**Stirring machine for a round grain drying bin**

**Who needs it**
- Farms that dry grain in the bin. Warm air overdries the bottom layers and leaves the top wet unless the grain is stirred and its surface kept level.

**Where it goes**
- Round steel bin, 12.80 m inside diameter, with a 30° roof. The eave is 5.07 m above the drying floor.
- The roof's peak ring is 0.8 m across and takes 6 kN downward in all.
- Nothing may stand on the drying floor.
- Supply at the roof hatch: 230 V, 60 Hz, single phase, 50 A, with its own isolator and starter.

**What it must do**
- Work with three stirring augers, the size class in dealers' drying tables for this bin.
- Stir to within 350 mm of the wall and 850 mm of the centre.
- Stir grain 3.8 m deep, leave no more than 150 mm unstirred at the floor, and never touch the floor.
- Cross the whole bin in 6 hours or less.
- Pause by itself in hard grain, then carry on.
- Stay stopped after a power cut or an emergency stop until someone restarts it at the hatch.

**Limits**
- Power drawn: 4.6 kW.
- Mass: 800 kg installed.
- Gap under the roof: 75 mm.
- Damp, dusty air, -30 to 60 °C; electrical parts IP55 or better, wiring to IEC 60204-1.
- Duty: 1,500 hours a season for 15 seasons.
- An auger can be changed in the empty bin with the rest left hanging.

**Business**
- 150 machines a year.
- Manufacturing cost: US$7,500 or less.

## Design

## What the grain does to the machine

I take 1 kN of downward pull and 80 N of drag at mid depth for each auger in free-running grain. Both are estimates to be tested. With about 72 kg of trolley, drive and auger, each station loads its support with 72 × 9.81 + 1,000 = 1.71 kN.

The drag acts metres below the support, so the machine is twisted as well as loaded. I estimate 400 N m of twist at work. At 1,500 hours a season the augers make 485 × 60 × 22,500 = 650 million turns, so their shafts must stay under the fatigue limit.

## Reaching every ring without a floor post

A beam turns about a fixed pipe hung from the peak ring, and its outer end rides on a wall track. Three trolleys, 1,372 mm apart, travel 2,650 mm along it.

| Question | Chosen | Rejected | Why it loses |
|---|---|---|---|
| Support | Centre and wall | Cantilever from the roof | 3 × 1.71 kN at a mean 4.72 m puts 24 kN m into the peak ring |
| Trolley travel | Chain from a fixed sprocket | Separate travel motor | Adds a motor, reversing gear and end switches to the cost |
| Beam | Rolled W4x13 | 100 × 100 × 5 tube | Twists about 70 times less, but rollers above and below it would take the faces that carry chains and cords |
| Auger drive | Motor beside the auger, belt | Motor on top | A 205 mm motor on the upper bearing leaves about 100 mm to the roof for reducer, hood and the 75 mm gap |

At mid span the three loads bend the beam with 5.8 kN m: 5.8 kN m / 90 cm³ = 64 MPa. It sags about 26 mm.

## Turning on a hung centre

Twist and sag bend the pipe round once a turn, by an estimated 930 N m. The 35 mm journal with its 22 mm bore has 3.55 cm³, so 262 MPa nominal. Local peaks may reach 370 MPa, above the yield of S355. The pipe is therefore quenched and tempered 42CrMo4, with a 6 mm run-out radius and an oval opening for its leads.

Two greased bronze bushes carry the beam. The lower one's flange runs on a thrust collar.

## Grip at the wall

An 80 mm grooved wheel runs on a 63 × 10 bar held every 355 mm. An 80 × 12 bar would add about 100 kg and use up the mass limit. Beyond the wheel, 386 mm along the track, a roller presses up under the bar and takes the twist: 400 / 0.386 = 1.04 kN.

The 93 W gear motor gives 80 N m. Through 12:21 teeth and the track's radius that makes 80 × 1.75 × 158 × 0.9 = 19.9 kN m about the centre. Grip is the real limit. At a friction of 0.15 the wheel passes 3.4 kN m with the trolleys inboard, against an estimated need of 2.3, and 6.6 against 4.2 outboard.

## One motor for sweep and travel

The fixed 48-tooth sprocket pays out 48 × 12.7 = 610 mm of chain a turn. A pin on the second, long chain runs in a cross slot on the inner trolley and reverses the trolleys as it rounds each end sprocket.

The feed asks about 44 N m, which the hanger's chains must hold; they resist 130 N m at their lightest load. A brass shear pin lets go at 83 to 106 N m. The centre bushes' friction also turns the hanger and has to be worked out: above the pin's 106 only 24 N m is left for it. If it takes more, the pin must be weakened or the hanger held from turning.

Each trolley has four rollers inside the flanges. Those on the auger's side run on the lower flange and the others under the upper one, so the overhung load takes up their play.

## Yielding to hard grain

Each drive frame swings on a 16 mm pin against two springs, 352 mm below it. At the trip they give 2 × 370 N × 0.352 m = 260 N m. The frame's foot then presses a switch and the sweep waits while the augers keep turning. A timer restarts it.

## Auger drive

A 1.12 kW motor gives 6.2 N m. Pulleys of 63 and 224 make that 6.2 × 3.56 × 0.95 = 21 N m at 485 rpm. Lifting against 1 kN on a 70 mm pitch takes 1,000 × 0.070 / 2π = 11 N m before friction. Two rubber flaps clamped to each shaft sweep a 228 mm circle about 4.3 m above the floor and level heaps that reach them.

## Making 150 a year

Laser-cut plate needs no tooling, which suits this volume and the cost aim.

| Pieces | Material | Process |
|---|---|---|
| Beam | S355 | Bought rolled, sawn and drilled |
| Frames, brackets, hanger | S235, S355 | Laser, brake, weld; holes near bends drilled later |
| Track | S355 | Rolled flat bar, hot-dip galvanised |
| Centre pipe | 42CrMo4 | Turned, milled |
| Auger shafts | 42CrMo4 | Sawn bar, cross-drilled |
| Flighting | C10C | Flat bar coiled on edge |
| Trolley rollers, 1,800 a year | Cast iron | Sand cast, turned all over |
| Wheel, pins, collars | C45 | Turned |
| Hoods | Galvanised DX51D | Laser, brake, rivet |
| Slip ring drum | Aluminium 5052 | Laser-cut lid, spun can |
| Chain guides and carriers | Acetal | Sawn, milled, drilled |

Motors, ball bearings, chains, the smaller sprockets, belts, slip ring and switchgear are bought.

## Power across a turning joint

Three leads go down the pipe to a sealed slip ring, then by conduit to the control box on the beam. Coiled cords on a carrying wire follow the trolleys. A contactor with a hold-in contact drops out at the stop button, or after 45 minutes without sweep. Only stopping and starting at the hatch closes it again.

## Putting it up and changing an auger

The track goes up first, bolted from outside the wall. The beam is lifted with its trolleys on, its inner end on a winch. Before anyone works under it, a safety chain holds that end as well, until the hanger carries it. It is drawn taut from the peak ring to a clamp on the beam's upper flange, 300 mm from the centre and clear of the hanger's arms. With frames and augers on, it may have to hold 2.8 kN: the ring's 4.7 kN less the grain's 2.0, and 5% more for the clamp's place. The kit for this isn't in the model yet and must be added to each machine: a fourth roof bracket, which yields at 9.6 kN or more, and a chain, shackle and beam clamp each rated for at least 1 t. Drive frames, augers, hanger and control box follow.

The deck and foot have open 30 mm slots, so a 25.4 mm auger shaft swings out sideways with its bearings on.

## Check against the brief

The model still lacks the tilt switches on the drive frames.

| Target | Verdict |
|---|---|
| Three augers, no floor post | Met |
| 350 mm from wall, 850 from centre | Wall met: 307 mm. Centre not shown: 736 mm at the worst depth, before the beam twists and the hung centre sways. The reach with both has to be worked out, and the inner reversal moved inward if it passes 850, with room made at the hanger for the inner hood, which only just clears it now |
| 3.8 m depth | Met: flighting reaches over 4.2 m above the floor |
| Surface kept level | Not shown: the flaps pass nearly 0.5 m above grain 3.8 m deep. What the augers level by themselves is to be tested, and the flaps set lower if heaps stay, with the flighting, which now begins just under them, cut back to suit |
| Floor never touched | Met: about 50 mm left with the auger plumb and the beam sagged |
| 150 mm unstirred | Missed near a trip at mid span, where the tip lifts about 0.2 m. At work it is met where the beam isn't twisted, at about 90 mm; at mid span the gap is larger and still to be worked out. Before release, a sealed tilt switch on each drive frame must make the sweep wait before the gap passes 150 mm; its angle has to be worked out, the gap shown to stay within the brief, and the lean in free-running grain at mid span shown to stay below that angle, or the sweep would keep stopping there |
| Crossing in 6 h | To be tested: 4.6 h without pauses, which leaves 1.4 h for those of the overload and tilt switches |
| Pause and resume | Met in the circuit; trip force to be tested |
| No self-restart | Met, given the starter at the hatch |
| 50 A supply | Met when running: 3 × 8 A, and at most 2 A for sweep and controls, make 26 A; three motors starting together, to be tested |
| 4.6 kW | To be tested: 3.45 kW of shaft power needs 75% efficiency |
| 800 kg | Met: 700 kg estimated |
| Peak ring 6 kN | Met: about 4.7 kN with trolleys inboard |
| 75 mm under roof | Met: about 90 mm, square to the roof, at the outer hood |
| IP55 | Met by the bought parts' ratings |
| IEC 60204-1, temperature, 15 seasons | To be tested; first the auger shafts' bending stress at the lower bearing, with fretting and the set screw's mark, must be worked out against the fatigue limit |
| Auger change | Met |
| US$7,500 | Not costed; the stock beam, single travel drive and untooled plate serve it, but a priced parts list is needed before release |

Weak spots still open:
- The open beam is soft in twist. At mid span a trip needs about 150 N of drag instead of 110, with the auger 17 to 20° off plumb; the tilt switches have to act before that.
- The hung centre sways. The roller and wheel grooves give 29 mm toward the wall, where up to 27 may be used. That rests on estimated forces, so the roller's groove must be widened unless a loaded trial confirms it.
- A greasy track would cut the inboard grip margin. At a friction of 0.10 none is left, so the wheel needs a tread that grips through grease, proved on a greased track.

design.py (build123d, millimetres) builds the pieces and their assembly, and ends with product, the parts list, where each made piece names the folder of its shop programs. Its other words: bodies: what moves as one, the first standing still; joins: how the copies of a body hold; joints: a tree, each at 0 in the pose drawn; stops: copies that meet at the end of a range; couples: gears, screws, belts and cables; followers: pushed along until they touch; springs: their two ends; cables: drawn only; order: each copy with the way it comes from, and how far; show: about six seconds of the product at work; stands: false if it is held, hung or bolted down; mounted: what a wall, door or bench holds; part_of: the larger machine; carries: the load of its use; yearly: how many are made in a year; spec: the ratings, loads, sizes and flows of such a product; drives: what moves each axis; tools: tool points with their payload. Part 1 of 6:

FILE: design.py
"""Three-trolley stirring machine for a 12.8 m (42 ft) grain drying bin.

A beam sweeps round a fixed pipe and rests on a wall track. A sprocket fixed to the pipe shuttles three trolleys along it.
Each trolley carries a sprung drive frame with a motor and a down auger.
Heights are from the top of the beam; in a drive frame they are from its pivot, with z up the auger.
"""

import math

from build123d import *


# ---- Standard parts: across flats, bolt head height, nut height (ISO 4017, 4032); washer bore, outside, thickness (ISO 7089)
HEX = {4: (7, 2.8, 3.2), 5: (8, 3.5, 4.7), 6: (10, 4, 5.2), 8: (13, 5.3, 6.8), 10: (16, 6.4, 8.4), 12: (18, 7.5, 10.8)}
WASHER = {4: (4.3, 9, 0.8), 6: (6.4, 12, 1.6), 8: (8.4, 16, 1.6), 10: (10.5, 20, 2), 12: (13, 24, 2.5)}
WIDE_WASHER = (23, 8.4, 4)  # DIN 6340, M8
LARGE_WASHER, GAUGE_WASHER = (30, 10.5, 2.5), (37, 13, 3)  # ISO 7093, M10 and M12
CLEAR = {4: 4.5, 5: 5.5, 6: 6.6, 8: 9, 10: 11, 12: 13.5}
CROSS_HOLE, SHEAR_HOLE = 8.2, 5.2  # for an M8 bolt in shear, and for the shear pin
LOCK_NUT = {4: 5, 5: 6.2, 6: 7, 8: 9.2, 10: 11.4, 12: 14.4}  # overall height, ISO 7040
PITCH, ROLLER_D, TOOTH_W, CHAIN_W = 12.7, 7.9, 7, 14  # ANSI 40 roller chain, drawn without the ends of its pins
CHAIN_CLIP = 10  # from the middle of the chain over the clip of its connecting link: each chain has this room on both sides
RELIEF = {10: (7.7, 2.3), 12: (9.4, 2.7)}  # diameter and width of a thread's relief groove
CLIP_GROOVE, CLIP = (23.9, 1.3), (31, 1.2)  # DIN 471 for a shaft of 25
E_GROOVE, E_CLIP = (4, 0.8), (9, 0.7)  # DIN 6799, size 4
GLAND_THREAD, GLAND_PLAY, GLAND_RIBS, GLAND_NUT = 10, 0.3, 16, {16: (22, 5), 25: (32, 6)}  # EN 62444: length of the thread, play in the wall, ribs on the cap, lock nuts
PRESS, RUN = 0.08, 0.06  # interference of a bush in its H7 seat, and play of a shaft
BUSH_PLAY = RUN + 0.75 * PRESS  # a bush's bore closes as it is pressed in

# ---- Beam, W4x13. As rolled to ASTM A6 it is 98.3 to 109.5 wide, and 85 to 91.3 between its flanges.
BEAM_W, BEAM_H, FLANGE_T, WEB_T, ROOT_R = 103, 106, 9, 7, 6
BEAM_START, BEAM_L = 125, 6110
BEAM_END = BEAM_START + BEAM_L
WEB_H, MID = BEAM_H - 2 * FLANGE_T, -BEAM_H / 2
CHEEK_BOLTS = (165, 235)
SHIM_T, FORK_SHIM = 2, (38, 40)  # the centre bracket has this play all round in the beam, and is shimmed to suit
FORK_T, FORK_END, FORK_ROOT, FORK_SLOT, FORK_BOLTS = 8, 165, 84, 20, [(-32, 145), (32, 145)]
CORD_TUBE_D, CORD_TUBE_WALL, CORD_TUBE_L, CORD_X = 18, 2, 90, -12
CORD_TUBES = (370, 2100, 3830, 5560)

# ---- Carrying wire and cords
BAR, CABLE_ARM, BAR_BOLT_X, BAR_Y = 20, (-47, 468), 35, 112
WIRE_X, WIRE_Z = CABLE_ARM[1] - 15, BAR / 2 - FLANGE_T - SHIM_T
WIRE_D, WIRE_SAG = 3, 90  # the eye bolts draw it to this sag under 45 N of cord: 550 N in the wire, 190 MPa in the arms
EYE_SHANK, EYE_RING, EYE_OUT = 70, 12, 62  # M8; radius of the ring, and from the arm's middle to the ring's: 30 of take-up is left at each end
THIMBLE_R, THIMBLE_L, THIMBLE_T = 9, 19, 1  # DIN 6899, on the middle of the wire
ROPE_CLIP, ROPE_CLIPS, ROPE_CLIP_PITCH = (21, 10, 12), 3, 18
COILS, COIL_PITCH, COIL_R, COIL_START = 30, 27, 50, 1050  # coiled cords: 690 long when shut, five times that at the outer reversal
MOTOR_CORD, LOOP_CORD, GEAR_CORD, SWITCH_CORD, SWITCH_LEAD = 16, 13, 9, 7, 6
CORD_TIE_W, CORD_TIE_T, CORD_TIE_BITE, CORD_TIE_HEAD = 4.8, 1.4, 0.6, (6, 8, 6)
CORD_TIES = [(472, 235, 27), (470, 430, -28)]
CLIP_W, CLIP_T, CLIP_BITE, CLIP_FOOT = 15, 2, 1, 8  # DIN 3016; each clip is this much smaller than its cord
ARM_CLIP_X, GEAR_CLIP_X = 426, 368
END_CLAMP_Y, END_CLAMP, END_CLAMP_DROPS, END_CLAMP_BOLTS = 880, (26, 40, 62), (36, 18), (-8, 6)  # holds the fixed end of both coils on the wire

# ---- Wall track
TRACK_R, TRACK_T, TRACK_H, TRACK_TOP = 6322, 10, 63, 45
TRACK_MID = TRACK_TOP - TRACK_H / 2
SECTIONS, BRACKETS, FIRST_JOINT, TRACK_GAP = 14, 8, 91.3, 1
SECTION_ANGLE = 360 / SECTIONS
SPLICE_L, SPLICE_H, SPLICE_T, SPLICE_HOLES = 300, 44, 12, (-125, -25, 25, 125)
WALL_R, WALL_T = 6401, 2  # the bin's wall
STAND_OFF_D, STAND_OFF_L = 20, WALL_R - TRACK_R - TRACK_T / 2
BRACKET_ANGLES = [(k + 0.5) * SECTION_ANGLE / BRACKETS for k in range(BRACKETS)]
BRACKET_T, BRACKET_DROP, BRACKET_HEAD, BRACKET_NECK, BRACKET_FOOT = 8, 170, (68, 22), 34, 14  # widths are from the wall
WALL_BOLT_L, WALL_SEAL = 90, (25, 2.5)

# ---- Hanger
HANGER_ANGLE = 87
ARM_H, ARM_W, ARM_T, ARM_Z = 80, 38, 4, 441
ARM_START, ARM_END, ARM_TIP, ARM_TAB = 64, 616, 645, 58
EYE_R, EYE_Z, EYE_D = 632, 17, 13
ARM_BOLTS = [(r, z) for r in (88, 136) for z in (-21, 21)]
HUB_T, HUB_H, HUB_FACE, HUB_SIDE, HUB_WING, HUB_CORNER, HUB_BEND, HUB_TOP_T = 8, 78, 31, 93.6, 160, 8, 18, 5
HUB_FLOOR_T, HUB_FLOOR_UP = 8, 6
HUB_Z = ARM_Z + ARM_H / 2 + 1
FLANGE_D, PIPE_FLANGE_T, FLANGE_ROUND, FLANGE_BOLT_R, FLANGE_BOLT_ANGLE = 137, 6, 4, 53, -38
PIPE_FLANGE_Z = HUB_Z + HUB_TOP_T
LINK_WIRE, LINK_PITCH, LINK_W, CHAIN_LEAN = 7, 30, 25, 4
ROOF_PITCH, EAVE_Z = 30, 380  # the eave lies this far above the beam at least, so that the outer hood passes 80 under the roof
QUICK_WIRE, QUICK_L, QUICK_W = 8, 90, 38
HOOK_T, HOOK_W, HOOK_H, HOOK_THROAT, HOOK_LIP, HOOK_EYE = 8, 40, 150, 60, 55, 17  # roof bracket

# ---- Centre pipe, bearing and junction box
PIPE_D, PIPE_BORE, JOURNAL_D, PIPE_TOP, PIPE_SHOULDER, PIPE_END = 38, 22, 35, 533, 21.5, -162
PIPE_BLEND = 6  # radius in which the journal runs out
PIPE_NECK, TAIL_D, PIPE_THREAD = 495, 30, 14  # M35 x 1.5 at the top, M30 x 1.5 on the tail
KM7, KM6 = (52, JOURNAL_D, 8), (45, TAIL_D, 7)  # DIN 981: outside, thread, height
SEAL_T, PIPE_EARTH_Z = 1.5, 526  # the seal is 2 thick when free
SLEEVE_D, SLEEVE_BORE, SLEEVE_TOP, SLEEVE_END = 60, 43, 18, -100
CENTRE_BUSH = dict(bore=JOURNAL_D + BUSH_PLAY, d=SLEEVE_BORE + PRESS, length=30, flange=52, lip=4)
CHEEK_T, CHEEK_H, CHEEK_END = 6, 60, 260
JBOX_W, JBOX_H, JBOX_DEEP, JBOX_LID, JBOX_WALL, JBOX_Z, JBOX_ANGLE = 116, 104, 92, 10, 3, 508.5, 27
JBOX_SCREWS = [(sx * (JBOX_W / 2 - 9), JBOX_H / 2 + sz * (JBOX_H / 2 - 9)) for sx in (-1, 1) for sz in (-1, 1)]
JBOX_BLOCK_Z, JBOX_BLOCK_SCREWS, JBOX_POLES, JBOX_INLET = 62, (-34, 34), 17, (JBOX_W / 2, 12, 40)

# ---- Rotating contact
LID_D, LID_T, LID_Z = 190, 4, 318
CAN_D, CAN_H, CAN_T, CAN_CORNER, CAN_HOLE = 160, 150, 1.5, 7, 41
RIM_SEAL_T, RIM_SEAL_H, RIM_SEAL_SIDE = 2, 8, 1.2  # 2.5 over the rim when free
CAN_Z = LID_Z - RIM_SEAL_T - CAN_H
V_RING_BORE, V_RING_BODY, V_RING_LIP, V_RING_H, V_RING_PRESS = 36.5, 48, 52, 9, 0.3
TIE_RODS, TIE_ROD_L, TORQUE_ROD_L = [(-58, -13), (58, 13)], 175, 360
ELBOW_AT, ELBOW_RISE, ELBOW_MOUTH, ELBOW_ANGLE = (38, -32), 34, 52, 232
CONDUIT_D, CONDUIT_BORE = 22, 16  # 1/2 inch liquid-tight conduit
STATOR_D, STATOR_H, ROTOR_BORE, ROTOR_D, ROTOR_COLLAR = 99, 70, 40, 56, (62, 12)  # through-bore slip ring
POST_D, POST_L, POST_R, POST_ANGLES, POST_THREAD = 10, 30, 42, (20, 140, 260), 14
ROTOR_SCREWS, LEAD_R, LEAD_ANGLES, LEAD_PITCH, LID_EARTH = (60, 180, 300), 28, (0, 25, -25), 5.6, (-45, 45)
WIRE_HOLE, GROMMET_T, GROMMET_L = (27, 10, 3), 1.5, 11  # an oval along the pipe: length, width, radius of its ends
STATOR_TOP = LID_Z - POST_L
ROTOR_Z = STATOR_TOP - STATOR_H - ROTOR_COLLAR[1]
WIRE_HOLE_Z = ROTOR_Z - 23

# ---- Control box
BOX_W, BOX_H, BOX_DEEP, BOX_WALL, BOX_Y, BOX_Z = 256, 250, 108, 4, -154, -50
DOOR_DEEP, DOOR_LAP, BOX_RIM, DOOR_SEAM, HINGE_RIB = 29, 4, 8, 1, 3
BOX_FEET = [(sx * 114, sz * (BOX_H / 2 + 13)) for sx in (-1, 1) for sz in (-1, 1)]
BOX_PLATE_T, BOX_PLATE_H, STAY_T = 4, 302, 8
BOX_PORT, BOX_INLET_X, OUTLETS = -51, -70, (28, 72)
FLOOR_OUTLETS, PLATE_EARTH = (85, 45), (60, -139)
HINGE_X, HINGE_Z, HINGE_L, HINGE_HOLE, LATCH_X = -BOX_W / 2 - 13, (-88, 88), 42, 5.2, BOX_W / 2 + 13
PANEL, PANEL_T, PANEL_Y, PANEL_SCREWS = (232, 226), 4, -12, (208, 204)
RAIL_L, RAIL_Z, RAIL_SCREWS, EARTH_AT = 216, (55, -55), (-102, 102), (70, -100)
CONTACTOR, BREAKER, FUSE, TIMER, TERMINAL_ROW = (45, 78, 84, 4), (36, 82, 70, 2), (36, 80, 62, 2), (22.5, 82, 78, 3), (106, 50, 42, 15)  # width, height, depth, poles
CONTACTOR_X, BREAKERS_X, FUSE_X, TIMERS_X, ROW_X = -56, (-12, 25, 62), -74, (-44, -21), 44
START_RELAY, START_X = (17.5, 82, 64, 2), -88.5
EARTH_POLES, BRIDGE_PIN = (12, 13, 14), (2.5, 10)
STOP_AT, STOP_D, STOP_HEAD, STOP_BODY, STOP_NUT = (10, -84), 22, 40, 18, (28, 5)  # stop button, under the box

# ---- Trolley feed, under the beam
CENTRE_TEETH, SHUTTLE_TEETH, SHUTTLE_LINKS = 48, 24, 201
THRUST_TOP = SLEEVE_END - CENTRE_BUSH["lip"]
THRUST_D, THRUST_T, THRUST_BARREL, THRUST_L = 60, 6, 36, 48
CENTRE_T, HUB_D, HUB_SEAT, HUB_FLOAT, SHEAR_Z = 6, 60, 50, 0.5, -141
# The brass pin's two necks let go at 83 to 106 N m. The feed asks 44 at work and 52 at the trip; the hanging chains resist 130 at their lightest load.
SHEAR_D, SHEAR_L, SHEAR_NECK, SHEAR_GRIP = 5, 56, (3.7, 1.2), HUB_SEAT + 0.8
HUB_TOP, HUB_L = THRUST_TOP - THRUST_T - HUB_FLOAT, THRUST_L - THRUST_T - 2 * HUB_FLOAT
WINDOWS, WINDOW_D, WINDOW_R, SENSOR_ANGLE, SENSOR_D, SENSOR_L, SENSOR_GAP, SENSOR_NUT = 6, 20, 62, 63, 12, 58, 2, (17, 4)
GUIDE_D, GUIDE_H, GUIDE_Y, GUIDE_PLATE = 32, 32, 155, (180, 55, 4)
UNDER_X = 15  # of the screws under the beam: between the web and the rollers
STUD_PLATE, STUD_SCREWS, STUD_SLOT = (76, 220, 8), [(x, y) for x in (-UNDER_X, UNDER_X) for y in (-76, 76)], (20, 11.5)
STUD_Z = -BEAM_H - STUD_PLATE[2]
FEED_Z = STUD_Z - CHAIN_CLIP - 1.5
SHUTTLE_Z = FEED_Z - 2 * CHAIN_CLIP - 0.5
SPINDLE_D, SPINDLE_SPIGOT, SPINDLE_END, SPINDLE_FLOAT = 25, (20, 4.5), 1.7, 0.5
JACK_L, JACK_D, JACK_SEAT, JACK_BUSH = 35, 50, 40, 30
SPINDLE_L = SPINDLE_FLOAT + JACK_L + 0.2  # to its circlip
TAKE_UP, TAKE_UP_GAP, TAKE_UP_SCREW = (50, 20, 12), 12, 50
CARRIERS, CARRIER_BLOCK, CARRIER_NECK, CARRIER_RIB, CARRIER_ROOM, CARRIER_LEAD = 3, (134, 25), 9, 6, (20, 9, 3), 1.2  # chain carriers
CARRIER_DEEP = -BEAM_H - SHUTTLE_Z - ROLLER_D / 2 + CARRIER_RIB
PIN_Y, PIN_D, PIN_COLLAR, PIN_TAIL = -262, 20, 30, 16
LINK_PIN_D, LINK_PIN_L, LINK_SOCKET, LINK_SOCKET_L = 3.97, 9.5, 4, 12  # ANSI 40 D-3 attachment
# The yoke's slot runs on past each strand, as the trolley has side play and leans with the beam's twist.
YOKE_T, YOKE_W, YOKE_Y, PIN_PLAY, SLOT_OVER = 6, 182, (-290, -205), 0.5, 20

# ---- Trolleys
SPACING, FIRST_AUGER, INNERMOST, OVERRUN = 1372, 748, 700, 12  # at 700 the inner hood clears the hanger, with the beam twisted and the frame on its stop
PLATE_T, PLATE_Y, PLATE_BOTTOM, PLATE_RIGHT = 6, 40, -226, 100
SPARE_HOLES = [(-45, -184), (-45, -210)]
OPENING_LEFT, OPENING_TOP, OPENING_BOTTOM, BRIDGE_TOP, EAR_R = (-80, -106), 112, -168, 150, 23
CARRIER_X, CARRIER_T, CARRIER_H, AXLE_Y, WHEELBASE, CARRIER_END = 64, 12, 50, -20, 102, 30
# With one gauge washer on each axle the rims stand 106 apart; none to two give 112 to 100, and are chosen to leave 1.5 to 4.5 beside the flange.
TREAD_D, TREAD_X, RIM_D, RIM_X, ROLLER_END = 80, 25, 92, 53, 59
BEARING_BORE, BEARING_D, BEARING_W, BEARING_X, ROLLER_BORE = 25, 52, 15, 32, 44  # 6205
AXLE_NOSE, AXLE_TIP, AXLE_COLLAR, AXLE_HOLE, AXLE_END = 24.8, 27, 32, 12.5, CARRIER_X - GAUGE_WASHER[2]
# The auger overhangs the beam: the rollers on its side (-1) run on the lower flange, and the others under the upper one, so their play adds no lean.
AXLE_Z = {side: MID + side * (WEB_H - TREAD_D) / 2 for side in (-1, 1)}
TIE_X, TIE_W, TIE_L, TIE_T, TIE_BOLTS = -34, 40, 270, 5, (95, 120)
SPACER, SPACER_T, SPACER_START, DRIVE_ARM_END = 35, 4, 80, 240
TOW_Y, TOW_END, TOW_ROOT, TOW_TIP, TOW_BOLTS = 1200, 400, 56, 36, (-14, 14)
TOW_CLIP_XS, SPACER_CLIP_YS, SPACER_CLIP_DROP = (380, 230), [SPACING / 2 + k * 280 for k in (-1, 0, 1)], 24
PIVOT_X, PIVOT_Z, PIVOT_D, PIVOT_SLEEVE_D, PIVOT_BORE, PIVOT_SLEEVE_L = -151, 156, 16, 32, 22, 131
PIVOT_BUSH = dict(bore=PIVOT_D + 0.1, d=PIVOT_BORE + 0.05, length=20, flange=30, lip=5)
PIVOT_AF, PIVOT_HEAD, PIVOT_TAIL, PIVOT_HOLE = 24, 8, 21, PIVOT_D + 0.05
SWITCH, SWITCH_X, SWITCH_Z, SWITCH_SCREWS = (28, 18, 50), -120, -135, (-2, 20)
SWITCH_SCREW_X, SWITCH_GLAND_X, SWITCH_GLAND_L = -4, 7, 9
SWITCH_OFF, SWITCH_BRACKET_T, SWITCH_BRACKET_H, SWITCH_BRACKET_X = 35, 3, 58, (-81, -108.5, -136)  # the switch stands off so far that its lead hangs clear of the spring
SWITCH_Y, SWITCH_BOLTS = PLATE_Y + PLATE_T / 2 + SWITCH_OFF + SWITCH[1] / 2, [(-93, SWITCH_Z + z) for z in (-16, 16)]
PLUNGER_D, PLUNGER_Z, PLUNGER_OUT, PLUNGER_TRAVEL = 7, -17, 18, 10
TEE, TEE_AT, TEE_PORTS, TEE_SCREWS = (48, 16, 26), (55, -205), (-14, 0, 14), (-18, 18)

# ---- Drive frames
LAG, LAG_MOST = 5.5, 7  # degrees by which the grain swings a frame back on its trolley: at work, and at the stop
AUGER_X, MOTOR_X = -77, 333
DECK_W, DECK_T, DECK_Z, DECK_X = 150, 4, 30, (-122, 215)
DECK_EDGE = [(DECK_X[0], 4), (-56, 4), (-49, -46), (DECK_X[1], -16)]
SHAFT_SLOT = 30  # open to the side, so that the auger swings in and out with its bearings on it
LEG_W, LEG_DEEP, LEG_T, LEG_X, LEG_MITRE = 64, 38, 4, -37, 28
FOOT_T, FOOT_Z, FOOT_W, FOOT_TOE, FOOT_TOP = 5, -376, 152, -113, -285
STRIKER_END, STRIKER_H = SWITCH_Y + 11, 40
LEG_END = FOOT_Z + FOOT_T + 1
# Two springs of 8.9 N/mm: 27 N each at plumb, 370 N at the trip. The switch thus reads the bending moment in the auger, wherever the trolley stands.
# The drag at mid depth is 80 N at work. It trips at 110 N and 6 degrees on an untwisted beam; at mid span the open beam twists, and that becomes 150 N and 17 to 20 degrees.
SPRING_Y, SPRING_Z, SPRING_D, SPRING_WIRE, SPRING_L, SPRING_FREE, SPRING_COILS = 60, -352, 22, 3.5, 140, 177, 27
SPRING_X = LEG_X + FOOT_T
SEAT_T, SEAT_W, SEAT_H, ROD_L = 8, 34, 30, 240
SEAT_X = SPRING_X + SPRING_L + 18  # with room for the washer and the nut that sets the trip
MOUNT_T, MOUNT_X, MOUNT_Z, MOUNT_ARM = 4, MOTOR_X - 89, (-125, 28), (48, -18)
INNER_FLANGE, OUTER_FLANGE = 168, 204  # the outer bracket passes beside the wall wheel's axle
MOUNT_BOLTS, MOUNT_BOLT_Z, MOUNT_SLOT, MOUNT_GAP, SHELF_L = (88, 188), 3, (-20, 15), 60, 110  # the motor comes in 15 to pass the belt over its pulley
SHELF_HOLE = 12  # from the shelf's corner
# NEMA 56 motor; it stands parallel to the auger, not square to the hood, so that the belt runs true
MOTOR_D, MOTOR_FACE, MOTOR_L, MOTOR_SHAFT, MOTOR_SHAFT_L, MOTOR_KEY = 146, 48, 205, 15.9, 48, 4.8
MOTOR_BA, MOTOR_2E, MOTOR_2F, MOTOR_FOOT_T = 70, 124, 76, 4  # shoulder to the first foot hole, and the holes across and along
MOTOR_FEET = [(sy * MOTOR_2E / 2, MOTOR_FACE - MOTOR_BA - row * MOTOR_2F) for sy in (-1, 1) for row in (1, 0)]
MOTOR_PORT_X, MOTOR_PORT_Y, MOTOR_PORT_Z = 19, 94, -120
COVER, COVER_Z, COVER_ANGLE, COVER_RIBS, SHIELD_SEAM = (70, 62, 132), -98, -20, (-18, 18), -24  # capacitor cover, and the end shield's seam
BELT_Z, SMALL_PULLEY, LARGE_PULLEY, PULLEY_W = 88, 63, 224, 16  # XPZ pitch diameters
BELT_TOP, BELT_DEEP, BELT_PITCH_LINE, BELT_ANGLE = 9.7, 8, 2, 36
UNIT_BOLTS, UNIT_D, UNIT_FLANGE, UNIT_H, UNIT_COLLAR = 99, 68, 13, 36, 41  # two-bolt flange bearing, 205 series
PULLEY_HUB, CROSS_Z = 50, 106
HOOD_L, HOOD_W, HOOD_SIDE, HOOD_RISE, HOOD_T, HOOD_SLOPE, HOOD_AT = 625, 300, 80, 40, 1.2, 7, (-211, 0, 6)
HOOD_BOLTS, HOOD_BOLT_Z, HOOD_TAB, RIVET_X = (229, 279), 19, 22, 13
STRAP_T, STRAP_X, STRAP_TOP = 6, (-6, 84), 76

# ---- Augers
SHAFT_D, SHAFT_TOP = 25.4, 118
SHAFT_L = 4877
FLIGHT_W, FLIGHT_T, FLIGHT_START, FLIGHT_L, UPPER_PITCH = 12, 6, -555, 1400, 70
LOWER_PITCH = 56  # closer at the tip, so that the auger takes in grain all the way up
FLIGHT_R = SHAFT_D / 2 + 0.1 + FLIGHT_W / 2
FLINGER_Z, FLINGER_R, FLAP_H, FLAP_T, FLAP_START = -503, 114, 95, 6, 16
FLAP_CORNERS, FLAP_CORNER = [(FLAP_START, -FLAP_H / 2), (FLINGER_R, -FLAP_H / 2), (FLINGER_R, FLAP_H / 2), (FLAP_START, FLAP_H / 2)], 2
CLAMP_T, CLAMP_H, CLAMP_X, CLAMP_ANGLE = 2, 48, (-64, 42), 57
CLAMP_BOLTS = [(x, z) for x in (-28, 28) for z in (-12, 12)]
SPIN = (0, -62, 38)

# ---- Wall carriage
WHEEL_D, WHEEL_RIM, WHEEL_W, GROOVE_W, WHEEL_HUB, WHEEL_HUB_L = 80, 96, 32, 16, 48, 8
WHEEL_Z = TRACK_TOP + WHEEL_D / 2
END_T, END_W, END_Z, CARRIAGE_T = 8, 120, (-116, 160), 8
CARRIAGE_Y = BEAM_END + END_T
CARRIAGE_FACE = CARRIAGE_Y + CARRIAGE_T
CARRIAGE_LEFT, CARRIAGE_TOP, CARRIAGE_BOLTS, HOUSING_BOLTS = -398, 88, [(-32, -80), (32, -80)], [(-15, 36), (15, 36)]
LEDGE_L, LEDGE_BEND, OUTER_BAR_Y, OUTER_BAR_Z = 50, 18, CARRIAGE_FACE + 30, END_Z[1] + BAR / 2  # the carriage plate's top is bent over for the outer cable arm
HOUSING_D, HOUSING_BORE, HOUSING_Y, HOUSING_PLAY, WHEEL_AXLE = 50, 38, (6180, 6265), 1, 30
GUSSET_T, GUSSET_X, GUSSET_TOE, GUSSET_H, NIPPLE_Y = 8, 36, 6175, 125, 6222
AXLE_BUSH = dict(bore=WHEEL_AXLE + BUSH_PLAY, d=HOUSING_BORE + PRESS, length=32, flange=46, lip=3)
COLLAR_D, COLLAR_W, AXLE_HEAD, KEY = 45, 16, (38, 4), (8, 7, 56)
KEY_DEEP, KEY_Y = 4, 6304
DRIVE_CHAIN_Y, PINION_TEETH, TENSION_TEETH, WHEEL_TEETH, PINION_AT, TENSIONER_AT = 6277, 12, 14, 21, (-296, -50), (-166, -8)
PINION_HUB = 34
STUD_D, STUD_L, STUD_THREAD, STUD_AF, STUD_HEAD = 16, 31, 15, 27, 5
# The augers push the hanger aside, which swings the hold-down roller toward the wall: its groove has this play inside and outside the track.
HOLD_PLAY, HOLD_RIM_W, HOLD_RECESS, HOLD_FLOAT = (26, 6), 5, (30, 12), 0.6
HOLD_D, HOLD_RIM, HOLD_BOLT, BOSS_D, BOSS_THREAD, HOLD_AXLE = 52, 64, (-79, -40), 30, 26, 20
HOLD_GROOVE = TRACK_T + sum(HOLD_PLAY)
HOLD_W = HOLD_GROOVE + 2 * HOLD_RIM_W
HOLD_BUSH, HOLD_BUSH_L = 26, HOLD_W - HOLD_RECESS[1]  # oil-filled bronze bush, pressed into the roller
HOLD_ANGLE, HOLD_KNEE, HOLD_BEND, HOLD_ARM, HOLD_ARM_T = 3.5, 150, 24, (-125, -58), 12  # the arm is bent so that the roller's axis is radial
HOLD_Z = TRACK_TOP - TRACK_H - 1 - HOLD_D / 2  # 1 of play under the track, taken up when the beam twists
GEARBOX, GEARBOX_AT, GEAR_SHAFT = (176, 68, 196), (PINION_AT[0], -16), 19
GEARBOX_SLOT, GEARBOX_PORT = 12, (GEARBOX_AT[0] + GEARBOX[0] / 2 - 7, -40, 20)
GEARBOX_BOLTS = [(GEARBOX_AT[0] + sx * 72, GEARBOX_AT[1] + sz * 82) for sx in (-1, 1) for sz in (-1, 1)]

sin = lambda degrees: math.sin(math.radians(degrees))
cos = lambda degrees: math.cos(math.radians(degrees))
tan = lambda degrees: math.tan(math.radians(degrees))
pitch_radius = lambda teeth: PITCH / 2 / sin(180 / teeth)
track_angle = lambda arc: math.degrees(arc / TRACK_R)

# ---- Worked out
STRAND_X = pitch_radius(SHUTTLE_TEETH)
JACK_Y = INNERMOST + PIN_Y + STRAND_X
IDLER_Y = JACK_Y + SHUTTLE_LINKS * PITCH
CARRIER_YS = [round(JACK_Y + (IDLER_Y - JACK_Y) * (k + 1) / (CARRIERS + 1)) for k in range(CARRIERS)]  # 50 pitches apart
TAKE_UP_YS = [y - STUD_PLATE[1] / 2 - TAKE_UP_GAP - TAKE_UP[1] / 2 for y in (JACK_Y, IDLER_Y)]
UNDER_HOLES = [(x, y + at) for at in (JACK_Y, IDLER_Y) for x, y in STUD_SCREWS] + [(x, y) for y in CARRIER_YS + TAKE_UP_YS for x in (-UNDER_X, UNDER_X)]
# the chain reverses the trolleys at 700 and 3350, 12 short of each stop
OUTER_STOP = BEAM_END - RIM_D / 2 - AXLE_Y - WHEELBASE - 2 * SPACING
STOP_Y = INNERMOST - OVERRUN + AXLE_Y - TREAD_D / 2 - 6
GUIDE_X = STRAND_X + ROLLER_D / 2 + 2.5 + GUIDE_D / 2
# the heel of the bearing foot meets this edge of the trolley plates at the greatest lag
PLATE_LEFT = PIVOT_X + (LEG_X - FOOT_T) * cos(LAG_MOST) - (FOOT_Z + FOOT_T) * sin(LAG_MOST) + 2 * FOOT_T
# the foot meets the nuts on the spring rods when the auger is plumb
PLUMB_NUT_X = (LEG_X + (SPRING_Z - 6) * sin(LAG)) / cos(LAG)
# z = 0 is the augers' tips; the bin's floor lies 90 lower
BEAM_Z = round((SHAFT_L - SHAFT_TOP) * cos(LAG) + (SHAFT_D / 2 - AUGER_X) * sin(LAG) - PIVOT_Z, 1)
ROOF_ANGLE = math.degrees(math.atan2(HOOD_RISE, HOOD_W / 2))
AXLE_START = HOUSING_Y[0] - AXLE_BUSH["lip"] - COLLAR_W - 2
WHEEL_START = TRACK_R - WHEEL_W / 2 - WHEEL_HUB_L
# the hold-down roller's distance from the bend of its arm, and the radius of the arm's face there
HOLD_REACH = (CARRIAGE_FACE - HOLD_BEND) * sin(HOLD_ANGLE) - HOLD_KNEE * cos(HOLD_ANGLE)
HOLD_FACE = (CARRIAGE_FACE - HOLD_BEND) * cos(HOLD_ANGLE) + HOLD_KNEE * sin(HOLD_ANGLE) + HOLD_BEND + HOLD_ARM_T
BOSS_L, HOLD_JOURNAL = round(TRACK_R - TRACK_T / 2 - HOLD_PLAY[0] - HOLD_RIM_W - HOLD_FACE), HOLD_BUSH_L + HOLD_FLOAT
SENSOR_AT = (WINDOW_R * cos(SENSOR_ANGLE), WINDOW_R * sin(SENSOR_ANGLE))
POSTS = [(POST_R * cos(a), POST_R * sin(a)) for a in POST_ANGLES]
ROPE_CLIP_YS = [THIMBLE_L + 10 + k * ROPE_CLIP_PITCH for k in range(ROPE_CLIPS)]
# the hanger's chains reach up to the roof's peak ring, in an odd number of links
CHAIN_RISE = EAVE_Z + (WALL_R - EYE_R) * tan(ROOF_PITCH) - HOOK_H - ARM_Z - EYE_Z - EYE_D
CHAIN_L = CHAIN_RISE / (cos(CHAIN_LEAN) - sin(CHAIN_LEAN) * tan(ROOF_PITCH)) - 2 * (QUICK_L - 2 * QUICK_WIRE)
LINKS = 2 * math.ceil((CHAIN_L / LINK_PITCH - 1) / 2) + 1
BRIDGE_XS = [(pole - (TERMINAL_ROW[3] - 1) / 2) * TERMINAL_ROW[0] / TERMINAL_ROW[3] for pole in EARTH_POLES]

ON_BASE = (Align.CENTER, Align.CENTER, Align.MIN)
HANGING = (Align.CENTER, Align.CENTER, Align.MAX)
X, Y, Z = Vector(1, 0, 0), Vector(0, 1, 0), Vector(0, 0, 1)


# ======== Sketches that several pieces share

def facing(point, normal, x=None):
    """The place of a fastener or bush whose +z looks along normal."""
    return Location(Plane(origin=point, z_dir=normal, x_dir=x or (Y if abs(Vector(normal).X) > 0.9 else X)))


def strip(points, t, radii=None):
    """Section of a bent sheet: its middle line, its thickness and the inside radius of each bend (one thickness if left out)."""
    points = [Vector(p) for p in points]
    normals = [Z.cross((b - a).normalized()) for a, b in zip(points, points[1:])]
    mitres = [(m + n) / (1 + m.dot(n)) for m, n in zip(normals[:1] + normals, normals + normals[-1:])]
    left, right = ([p + m * side * t / 2 for p, m in zip(points, mitres)] for side in (1, -1))
    face = Face(Wire.make_polygon(right + left[::-1]))
    for k, r in enumerate(radii or [t] * (len(points) - 2), 1):
        inner, outer = (left, right) if normals[k - 1].cross(normals[k]).Z > 0 else (right, left)
        for corner, radius in ((inner[k], r), (outer[k], r + t)):
            face = face.fillet_2d(radius, [face.vertices().sort_by_distance(corner)[0]])
    return face


def outline(points, radius=0):
    """A polygon, its corners rounded."""
    face = Face(Wire.make_polygon(points))
    face = face if face.normal_at().Z > 0 else Face(Wire.make_polygon(points[::-1]))
    return face.fillet_2d(radius, face.vertices()) if radius else face


def oval(length, width, end):
    """Four arcs that run into each other; it is long in y, and end is the radius of its ends."""
    centre = length / 2 - end
    side = (centre ** 2 + (width / 2) ** 2 - end ** 2) / (width - 2 * end)
    x, y = (side - width / 2) * end / (side - end), centre * side / (side - end)
    half = [Edge.make_three_point_arc((x, -y), (width / 2, 0), (x, y)), Edge.make_three_point_arc((x, y), (0, length / 2), (-x, y))]
    return Face(Wire(half + [edge.rotate(Axis.Z, 180) for edge in half]))


def angle_section(side, wall):
    return outline([(0, 0), (side, 0), (side, wall), (wall, wall), (wall, side), (0, side)])


def sprocket_outline(teeth):
    """ANSI 40 teeth: roller seats, flanks struck from the neighbouring seats, and a land at the tip."""
    r, seat, half = pitch_radius(teeth), ROLLER_D / 2 + 0.15, 180 / teeth
    near, far = Vector(r, 0), Vector(r, 0).rotate(Axis.Z, 2 * half)
    flank = [far + (near - far).normalized().rotate(Axis.Z, a) * (PITCH - seat) for a in (0, 14, 28)]
    mirrored = [Vector(p.X, -p.Y) for p in flank]
    tooth = [Edge.make_three_point_arc(*mirrored[::-1]), Edge.make_three_point_arc(mirrored[0], (r - seat, 0), flank[0]),
             Edge.make_three_point_arc(*flank), Edge.make_line(flank[2], mirrored[2].rotate(Axis.Z, 2 * half))]
    return Face(Wire([edge.rotate(Axis.Z, 2 * half * k) for k in range(teeth) for edge in tooth]))


def wrap(wheels, out=0):
    """Arcs and straights of a loop that runs anticlockwise round wheels (x, y, radius); a negative radius presses it from outside."""
    ways = [math.atan2(b[1] - a[1], b[0] - a[0]) + math.asin((a[2] - b[2]) / math.dist(a[:2], b[:2])) for a, b in zip(wheels, wheels[1:] + wheels[:1])]
    on = lambda wheel, way: Vector(wheel[0] + (wheel[2] + out) * math.sin(way), wheel[1] - (wheel[2] + out) * math.cos(way))
    edges = []
    for k, wheel in enumerate(wheels):
        turn = (ways[k] - ways[k - 1]) % math.copysign(math.tau, wheel[2])
        edges.append(Edge.make_three_point_arc(*(on(wheel, ways[k - 1] + turn * share) for share in (0, 0.5, 1))))
        edges.append(Edge.make_line(on(wheel, ways[k]), on(wheels[(k + 1) % len(wheels)], ways[k])))
    return edges


def chain_pins(wheels):
    """Where a chain's rollers lie: in the seats of each sprocket, and evenly between."""
    edges, seated, run = wrap(wheels), [], 0
    for (x, y, r), arc, straight in zip(wheels, edges[::2], edges[1::2]):
        if r > 0:
            step, start = 2 * math.asin(PITCH / 2 / r), arc.position_at(0)
            first = -math.atan2(start.Y - y, start.X - x) % step
            seated += [run + r * (first + k * step) for k in range(int((arc.length / r - first) / step + 1.001))]
        run += arc.length + straight.length
    path, pins = Wire(edges), []
    for a, b in zip(seated, seated[1:] + [seated[0] + run]):
        count = max(round((b - a) / PITCH), 1)
        pins += [path.position_at((a + (b - a) * k / count) % run / run) for k in range(count)]
    return pins


def oval_link(length, width, wire):
    """A closed link along z in the XZ plane, from the outside of one end at z = 0."""
    with BuildPart() as link:
        with BuildSketch(Plane.XZ, mode=Mode.PRIVATE) as middle:
            with Locations((0, length / 2)):
                SlotOverall(length - wire, width - wire, rotation=90)
        with BuildSketch(Plane.XY.offset(length / 2)):
            with Locations(((width - wire) / 2, 0)):
                Circle(wire / 2)
        sweep(path=middle.sketch.wire())
    return link.part


def turned(profile, breaks=()):
    """A piece revolved about z from (radius, z) corners; breaks are ((radius, z), chamfer)."""
    with BuildPart() as piece:
        with BuildSketch(Plane.XZ) as section:
            add(outline(profile))
            for corner, size in breaks:
                chamfer(section.vertices().sort_by_distance(corner)[0], size)
        revolve(axis=Axis.Z)
    return piece.part


def tube(d, bore, length, lead=0.5):
    """A ring on z = 0, with a lead-in at both mouths."""
    return turned([(bore / 2, 0), (d / 2, 0), (d / 2, length), (bore / 2, length)], [((bore / 2, z), lead) for z in (0, length) if lead])


def flanged_bush(bore, d, length, flange, lip):
    """The flange stands on z = 0, and the barrel hangs below."""
    return turned([(bore / 2, -length), (d / 2, -length), (d / 2, 0), (flange / 2, 0), (flange / 2, lip), (bore / 2, lip)],
                  [((d / 2, -length), 0.8), ((bore / 2, lip), 0.5), ((bore / 2, -length), 0.5)])


def grooved_wheel(bore, d, rim, width, groove, hub=None):
    """A double-flanged wheel about z = 0; hub is (diameter, length) on its lower side."""
    g, w = groove / 2, width / 2
    low = -w - (hub[1] if hub else 0)
    foot = [(bore / 2, low), (hub[0] / 2, low), (hub[0] / 2, -w)] if hub else [(bore / 2, low)]
    return turned([*foot, (rim / 2, -w), (rim / 2, -g), (d / 2, -g), (d / 2, g), (rim / 2, g), (rim / 2, w), (bore / 2, w)],
                  [((rim / 2, -w), 1), ((rim / 2, w), 1), ((bore / 2, low), 0.5), ((bore / 2, w), 0.5)])


def holes(plane, points, d):
    """Through holes square to a plane, in the piece that is being built."""
    with Locations(*[plane.location * Pos(*p) for p in points]):
        Cylinder(d / 2, 500, mode=Mode.SUBTRACT)


# ======== Wall track

def track_bar(radius, t, h, start, end):
    with BuildPart() as bar:
        with BuildSketch(Plane.XZ.rotated((0, 0, start))):
            with Locations((radius, 0)):
                Rectangle(t, h)
        revolve(axis=Axis.Z, revolution_arc=end - start)
    return bar.part


def make_track_section():
    with BuildPart() as section:
        add(track_bar(TRACK_R, TRACK_T, TRACK_H, track_angle(TRACK_GAP / 2), SECTION_ANGLE - track_angle(TRACK_GAP / 2)))
        with Locations(*[Rot(0, 0, track_angle(s) % SECTION_ANGLE) * facing((TRACK_R, 0, 0), X) for s in SPLICE_HOLES]):
            Cylinder(CLEAR[10] / 2, 2 * TRACK_T, mode=Mode.SUBTRACT)
        with Locations(*[Rot(0, 0, a) * facing((TRACK_R, 0, 0), X) for a in BRACKET_ANGLES]):
            Cylinder(5, 2 * TRACK_T, mode=Mode.SUBTRACT)  # M10
    return section.part


def make_track_splice():
    radius = TRACK_R + (TRACK_T + SPLICE_T) / 2
    with BuildPart() as splice:
        add(track_bar(radius, SPLICE_T, SPLICE_H, -track_angle(SPLICE_L / 2), track_angle(SPLICE_L / 2)))
        with Locations(*[Rot(0, 0, track_angle(s)) * facing((radius, 0, 0), X) for s in SPLICE_HOLES]):
            Cylinder(CLEAR[10] / 2, 2 * SPLICE_T, mode=Mode.SUBTRACT)
    return splice.part


def make_track_stand_off():
    return tube(STAND_OFF_D, CLEAR[10], STAND_OFF_L, 0)


def make_track_bracket():
    top, (head, chin) = -STAND_OFF_D / 2, BRACKET_HEAD
    with BuildPart() as bracket:  # welded under a stand-off; its back, x = 0, bears on the wall, and the hold-down roller passes its neck
        with BuildSketch() as face:
            add(outline([(0, top), (-head, top), (-head, -chin), (-BRACKET_NECK, -chin), (-BRACKET_FOOT, -BRACKET_DROP), (0, -BRACKET_DROP)]))
            fillet(face.vertices().sort_by_distance((-BRACKET_NECK, -chin))[0], 8)
            fillet(face.vertices().group_by(Axis.Y)[0], 4)
        extrude(amount=BRACKET_T / 2, both=True)
    return bracket.part


def make_wall_bolt():
    d, t = WALL_SEAL
    with BuildPart() as piece:  # from outside, through a round hole in the wall and the stand-off, into the track; its washer seals on the wall
        add(bolt(10, WALL_BOLT_L))
        Cylinder(d / 2, t, align=HANGING)
    return piece.part


# ======== Hanger

def make_roof_bracket():
    half, back, top = HOOK_THROAT / 2, HOOK_THROAT / 2 + HOOK_W, HOOK_H + HOOK_W
    with BuildPart() as bracket:  # hooks edge-on over the roof's peak ring, with the chain plumb under it; it yields at four times its load of 2.4 kN or more
        with BuildSketch(Plane.XZ):
            add(outline([(-HOOK_EYE, -HOOK_EYE), (HOOK_EYE, -HOOK_EYE), (HOOK_EYE, HOOK_EYE), (-half, HOOK_H - 90), (-half, HOOK_H), (half, HOOK_H), (half, HOOK_H - HOOK_LIP),
                         (back, HOOK_H - HOOK_LIP), (back, top), (-back, top), (-back, HOOK_W)], 10))
        extrude(amount=HOOK_T / 2, both=True)
        holes(Plane.XZ, [(0, 0)], EYE_D + 1)
        holes(Plane.XZ, [(half + HOOK_W / 2, HOOK_H - HOOK_LIP + 20)], CLEAR[12])  # for the roof's safety bolt
    return bracket.part


def make_hanger_chain():
    link = oval_link(LINK_PITCH + 2 * LINK_WIRE, LINK_W, LINK_WIRE)
    return Compound([Pos(0, 0, k * LINK_PITCH) * Rot(0, 0, 90 * k) * link.solid() for k in range(LINKS)])


def make_chain_quick_link():
    with BuildPart() as link:
        add(oval_link(QUICK_L, QUICK_W, QUICK_WIRE))
        with BuildSketch(Plane.XY.offset(QUICK_L / 2)):
            with Locations(((QUICK_W - QUICK_WIRE) / 2, 0)):
                RegularPolygon(7, 6, major_radius=False)
        extrude(amount=15, both=True)
    return link.part


def make_hanger_arm():
    half = (ARM_H - ARM_T) / 2
    with BuildPart() as arm:
        with BuildSketch(Plane.YZ.offset(ARM_START)):
            add(strip([(-ARM_W, -half), (-ARM_T / 2, -half), (-ARM_T / 2, half), (-ARM_W, half)], ARM_T))
        extrude(amount=ARM_END - ARM_START)
        with BuildSketch(Plane.XZ) as tab:
            with Locations((ARM_END, 0)):
                Rectangle(ARM_TIP - ARM_END, ARM_TAB, align=(Align.MIN, Align.CENTER))
            fillet(tab.vertices().group_by(Axis.X)[-1], 8)
        extrude(amount=ARM_T)
        holes(Plane.XZ, ARM_BOLTS, CLEAR[10])
        holes(Plane.XZ, [(EYE_R, EYE_Z), (EYE_R, -EYE_Z)], EYE_D)
    return arm.part


def make_hub_plate():
    knee = Vector((HUB_FACE - HUB_T / 2 * sin(60)) / cos(60), HUB_T / 2)
    with BuildPart() as plate:  # one side of the triangular hub, and the wing for one arm
        with BuildSketch():
            add(strip([(HUB_WING, HUB_T / 2), knee, knee + Vector(-cos(30), sin(30)) * HUB_SIDE], HUB_T, [HUB_BEND]))
        extrude(amount=-HUB_H)
        fillet(plate.faces().sort_by(Axis.X)[-1].edges().filter_by(Axis.Y), HUB_CORNER)
        with Locations(*[facing((r, 0, ARM_Z - HUB_Z + z), Y) for r, z in ARM_BOLTS]):
            Cylinder(CLEAR[10] / 2, 4 * HUB_T, mode=Mode.SUBTRACT)
    return plate.part


def make_hub_floor():
    with BuildPart() as floor:  # steadies the pipe below its flange
        with BuildSketch() as face:
            RegularPolygon(HUB_FACE - HUB_T / 2 - 0.1, 3, major_radius=False)
            fillet(face.vertices(), 16)
            Circle(PIPE_D / 2 + 0.15, mode=Mode.SUBTRACT)
        extrude(amount=HUB_FLOOR_T)
    return floor.part


def flange_disc(t, bore):
    with BuildPart() as disc:
        Cylinder(FLANGE_D / 2, t, align=ON_BASE)
        Hole(bore / 2)
        with PolarLocations(FLANGE_BOLT_R, 3, FLANGE_BOLT_ANGLE):
            Hole(CLEAR[10] / 2)
    return disc.part


def make_hub_top():
    return flange_disc(HUB_TOP_T, PIPE_D + 12)


def make_pipe_flange():
    with BuildPart() as flange:
        add(flange_disc(PIPE_FLANGE_T, PIPE_D + 0.4))
        fillet(flange.faces().sort_by(Axis.Z)[-1].outer_wire().edges(), FLANGE_ROUND)
    return flange.part


def make_centre_pipe():
    r, j, t, b = PIPE_D / 2, JOURNAL_D / 2, TAIL_D / 2, PIPE_BORE / 2
    # From quenched and tempered tube, 42CrMo4+QT to EN 10297-1: the beam's twist and sag bend it round once a turn, so it has no sharp notch between sleeve and hub.
    with BuildPart() as pipe:  # the thrust collar seats on the step under the journal
        with BuildSketch(Plane.XZ) as section:
            add(outline([(b, PIPE_END), (t, PIPE_END), (t, THRUST_TOP), (j, THRUST_TOP), (j, PIPE_SHOULDER), (r, PIPE_SHOULDER), (r, PIPE_NECK), (j, PIPE_NECK), (j, PIPE_TOP), (b, PIPE_TOP)]))
            with Locations((j + PIPE_BLEND, PIPE_SHOULDER)):
                Circle(PIPE_BLEND, mode=Mode.SUBTRACT)
            for corner, size in (((t, PIPE_END), 1), ((j, THRUST_TOP), 0.5), ((j, PIPE_TOP), 1)):
                chamfer(section.vertices().sort_by_distance(corner)[0], size)
        revolve(axis=Axis.Z)
        holes(Plane.YZ, [(0, SHEAR_Z)], SHEAR_HOLE)  # shear pin
        with Locations(Rot(0, 0, JBOX_ANGLE) * facing((0, 0, PIPE_EARTH_Z), -Y)):
            Cylinder(2, PIPE_D, align=ON_BASE, mode=Mode.SUBTRACT)  # earth screw
        with BuildSketch(Plane.YZ):  # the slip ring's leads, one over the other
            with Locations((0, WIRE_HOLE_Z)):
                add(oval(*WIRE_HOLE))
        extrude(amount=PIPE_D, mode=Mode.SUBTRACT)
    return pipe.part


def make_wire_grommet():
    length, width, end = WIRE_HOLE
    with BuildPart() as grommet:  # a round sleeve, which takes the oval of the pipe's hole
        with BuildSketch():
            add(oval(length, width, end))
            add(oval(length - 2 * GROMMET_T, width - 2 * GROMMET_T, end - GROMMET_T), mode=Mode.SUBTRACT)
        extrude(amount=GROMMET_L)
    return grommet.part


def slotted_nut(d, bore, height):
    with BuildPart() as nut:
        add(tube(d, bore, height, 0))
        with PolarLocations(d / 2, 4):
            Box(4, 5, 3 * height, mode=Mode.SUBTRACT)
    return nut.part


def make_junction_box():
    back = JBOX_DEEP / 2
    with BuildPart() as box:
        with BuildSketch(Plane.XZ):
            with Locations((0, JBOX_H / 2)):
                RectangleRounded(JBOX_W, JBOX_H, 6)
        extrude(amount=back, both=True)
        fillet(box.edges().group_by(Axis.Y)[-1], 3)
        with BuildSketch(Plane.XZ.offset(back)):
            with Locations((0, JBOX_H / 2)):
                RectangleRounded(JBOX_W - 2 * JBOX_WALL, JBOX_H - 2 * JBOX_WALL, 3)
            with Locations(*JBOX_SCREWS):
                Rectangle(14, 14, mode=Mode.SUBTRACT)
        extrude(amount=JBOX_WALL - JBOX_DEEP, mode=Mode.SUBTRACT)
        with Locations(*[facing((x, back - JBOX_WALL, JBOX_BLOCK_Z), -Y) for x in JBOX_BLOCK_SCREWS]):
            Cylinder(5, 10, align=ON_BASE)
        with Locations(*[facing((x, back - JBOX_WALL - 10, JBOX_BLOCK_Z), -Y) for x in JBOX_BLOCK_SCREWS], *[facing((x, -back, z), -Y) for x, z in JBOX_SCREWS]):
            Hole(2, 11)
        Cylinder(JOURNAL_D / 2 + 0.3, 3 * JBOX_WALL, mode=Mode.SUBTRACT)
        with Locations(facing(JBOX_INLET, X)):
            Hole((25 + GLAND_PLAY) / 2, 2 * JBOX_WALL)
    return box.part


def make_junction_lid():
    with BuildPart() as lid:
        with BuildSketch(Plane.XZ):
            with Locations((0, JBOX_H / 2)):
                RectangleRounded(JBOX_W, JBOX_H, 6)
        extrude(amount=JBOX_LID)
        fillet(lid.edges().group_by(Axis.Y)[0], 2.5)
        chamfer(lid.edges().group_by(Axis.Y)[-1], 0.8)
        with Locations(*[facing((x, -JBOX_LID, z), -Y) for x, z in JBOX_SCREWS]):
            CounterBoreHole(CLEAR[4] / 2, 4.5, 3)
    return lid.part


def make_supply_terminals():
    with BuildPart() as block:
        Box(80, 28, 4, align=ON_BASE)
        Box(56, 28, 20, align=ON_BASE)
        with Locations((0, 0, 20)), GridLocations(JBOX_POLES, 14, 3, 2):
            Hole(3, 4)
        holes(Plane.XY, [(x, 0) for x in JBOX_BLOCK_SCREWS], CLEAR[4])
    return block.part


def pipe_cap(bore):
    """Pushed into an end of the pipe."""
    return turned([(bore / 2, -10), (PIPE_BORE / 2, -10), (PIPE_BORE / 2, 0), (TAIL_D / 2 - 1, 0), (TAIL_D / 2 - 1, 2), (bore / 2, 2)], [((PIPE_BORE / 2, -10), 1)])

# ======== Rotating contact

def make_slip_ring_rotor():
    b, r, (collar, h) = ROTOR_BORE / 2, ROTOR_D / 2, ROTOR_COLLAR
    with BuildPart() as rotor:  # three set screws centre it on the coated pipe; its leads leave the collar's face
        add(turned([(b, 0), (collar / 2, 0), (collar / 2, h - 0.5), (r, h - 0.5), (r, h + STATOR_H), (b, h + STATOR_H)], [((b, 0), 0.5), ((b, h + STATOR_H), 1)]))
        with Locations(*[Rot(0, 0, a) * facing((0, 0, h / 2), X) for a in ROTOR_SCREWS]):
            Cylinder(3, collar, align=ON_BASE, mode=Mode.SUBTRACT)
    return rotor.part


def make_slip_ring_stator():
    b, r = ROTOR_D / 2 + 0.05, STATOR_D / 2
    with BuildPart() as stator:  # it runs on the rotor in its own ball bearings, and carries the drum
        add(turned([(b, -STATOR_H), (r, -STATOR_H), (r, 0), (b, 0)], [((r, -STATOR_H), 1.5), ((r, 0), 1.5)]))
        with Locations(*POSTS):
            Hole(2.5, POST_THREAD)
    return stator.part


def make_pipe_v_ring():
    b, body, lip = V_RING_BORE / 2, V_RING_BODY / 2, V_RING_LIP / 2
    # stretched on to the pipe; its lip presses on the face at z = 0
    return turned([(b, 3), (b + 1.5, 3), (lip - 1.5, -V_RING_PRESS), (lip, -V_RING_PRESS), (lip, 0.8), (b + 3, 3.6), (body, 4), (body - 1, V_RING_H), (b, V_RING_H)])


def make_rim_seal():
    outside, inside = CAN_D / 2, CAN_D / 2 - CAN_T
    return turned([(inside - RIM_SEAL_SIDE, -RIM_SEAL_H), (inside, -RIM_SEAL_H), (inside, -RIM_SEAL_T), (outside, -RIM_SEAL_T), (outside, -RIM_SEAL_H), (outside + RIM_SEAL_SIDE, -RIM_SEAL_H),
                   (outside + RIM_SEAL_SIDE, 0), (inside - RIM_SEAL_SIDE, 0)])


def make_drum_lid():
    with BuildPart() as lid:
        Cylinder(LID_D / 2, LID_T, align=ON_BASE)
        Hole(CAN_HOLE / 2)
        holes(Plane.XY, TIE_RODS, CLEAR[6])
        holes(Plane.XY, [SENSOR_AT], CLEAR[8])  # torque rod
        holes(Plane.XY, POSTS, CLEAR[5])
        holes(Plane.XY, [ELBOW_AT], 25 + GLAND_PLAY)
        holes(Plane.XY, [LID_EARTH], 4)
    return lid.part


def make_drum_can():
    side = (CAN_D - CAN_T) / 2
    with BuildPart() as can:
        with BuildSketch(Plane.XZ):
            add(strip([(CAN_HOLE / 2, CAN_T / 2), (side, CAN_T / 2), (side, CAN_H)], CAN_T, [CAN_CORNER]))
        revolve(axis=Axis.Z)
        holes(Plane.XY, TIE_RODS, CLEAR[6])
        holes(Plane.XY, [SENSOR_AT], CLEAR[8])
    return can.part


def make_conduit_elbow():
    with BuildPart() as elbow:
        with BuildLine() as path:
            FilletPolyline((0, 0, -GLAND_THREAD), (0, 0, ELBOW_RISE), (ELBOW_MOUTH, 0, ELBOW_RISE), radius=24)
        with BuildSketch(Plane.XY.offset(-GLAND_THREAD)):
            Circle(12.5)
            Circle(CONDUIT_BORE / 2, mode=Mode.SUBTRACT)
        sweep(path=path.line)
        add(tube(34, 20, 6, 0))
        with Locations(facing((ELBOW_MOUTH - 24, 0, ELBOW_RISE), X)):
            add(turned([(10, 0), (20, 0), (20, 18), (16, 24), (10, 24)]))
        with Locations(facing((ELBOW_MOUTH, 0, ELBOW_RISE), X)):
            Hole(CONDUIT_D / 2, 14)
    return elbow.part


def conduit_way():
    """Points and ways of the conduit: out of the elbow, over the lid's rim, and down into the control box."""
    way = Vector(cos(ELBOW_ANGLE), sin(ELBOW_ANGLE))
    mouth = Vector(*ELBOW_AT, LID_Z + LID_T + ELBOW_RISE) + way * ELBOW_MOUTH
    foot = Vector(BOX_INLET_X, BOX_Y + BOX_PORT, BOX_Z + BOX_H / 2 + 44)
    return [mouth - way * 14, mouth + way * 2, foot + Vector(4, 62, 175), foot + Z * 2, foot - Z * 14], way


def make_conduit():
    points, way = conduit_way()
    with BuildPart() as conduit:
        with BuildLine() as path:
            Line(*points[:2])
            Spline(*points[1:4], tangents=(way, -Z))
            Line(*points[3:])
        with BuildSketch(Plane(points[0], z_dir=way)):
            Circle(CONDUIT_D / 2)
            Circle(CONDUIT_BORE / 2, mode=Mode.SUBTRACT)
        sweep(path=path.wire())
    return conduit.part


def gland(thread, bore, af, length):
    """A cable gland or conduit connector: thread to -z, hexagon and ribbed cap nut above."""
    with BuildPart() as fitting:
        Cylinder(thread / 2, GLAND_THREAD, align=HANGING)
        with BuildSketch():
            RegularPolygon(af / 2, 6, major_radius=False)
        extrude(amount=length / 4)
        Cylinder(af / 2 - 2, length, align=ON_BASE)
        with BuildSketch(Plane.XY.offset(0.4 * length)):
            Circle(af / 2 + 1)
            with PolarLocations(af / 2 + 1, GLAND_RIBS):
                Rectangle(3, af / 10)
        extrude(amount=length / 2)
        Hole(bore / 2)
    return fitting.part


def make_conduit_connector():
    with BuildPart() as connector:
        add(gland(25, CONDUIT_BORE, 36, 44))
        with Locations((0, 0, 44)):
            Hole(CONDUIT_D / 2, 14)
    return connector.part


def make_cord_grip():
    return gland(25, 17, 30, 40)


def make_small_cord_grip():
    return gland(16, 10, 20, 28)


def make_blanking_plug():
    with BuildPart() as plug:
        Cylinder(12.5, GLAND_THREAD, align=HANGING)
        with BuildSketch():
            RegularPolygon(14, 6, major_radius=False)
        extrude(amount=5)
    return plug.part


# ======== Control box: y = 0 is its back, z = 0 its middle

LARGE_PORTS = [facing((BOX_INLET_X, BOX_PORT, BOX_H / 2), Z), facing((-BOX_W / 2, BOX_PORT, 0), -X)]
SMALL_PORTS = [*[facing((BOX_W / 2, BOX_PORT, z), X) for z in OUTLETS], *[facing((x, BOX_PORT, -BOX_H / 2), -Z) for x in FLOOR_OUTLETS]]
STOP_PORT = facing((*STOP_AT, -BOX_H / 2), -Z)
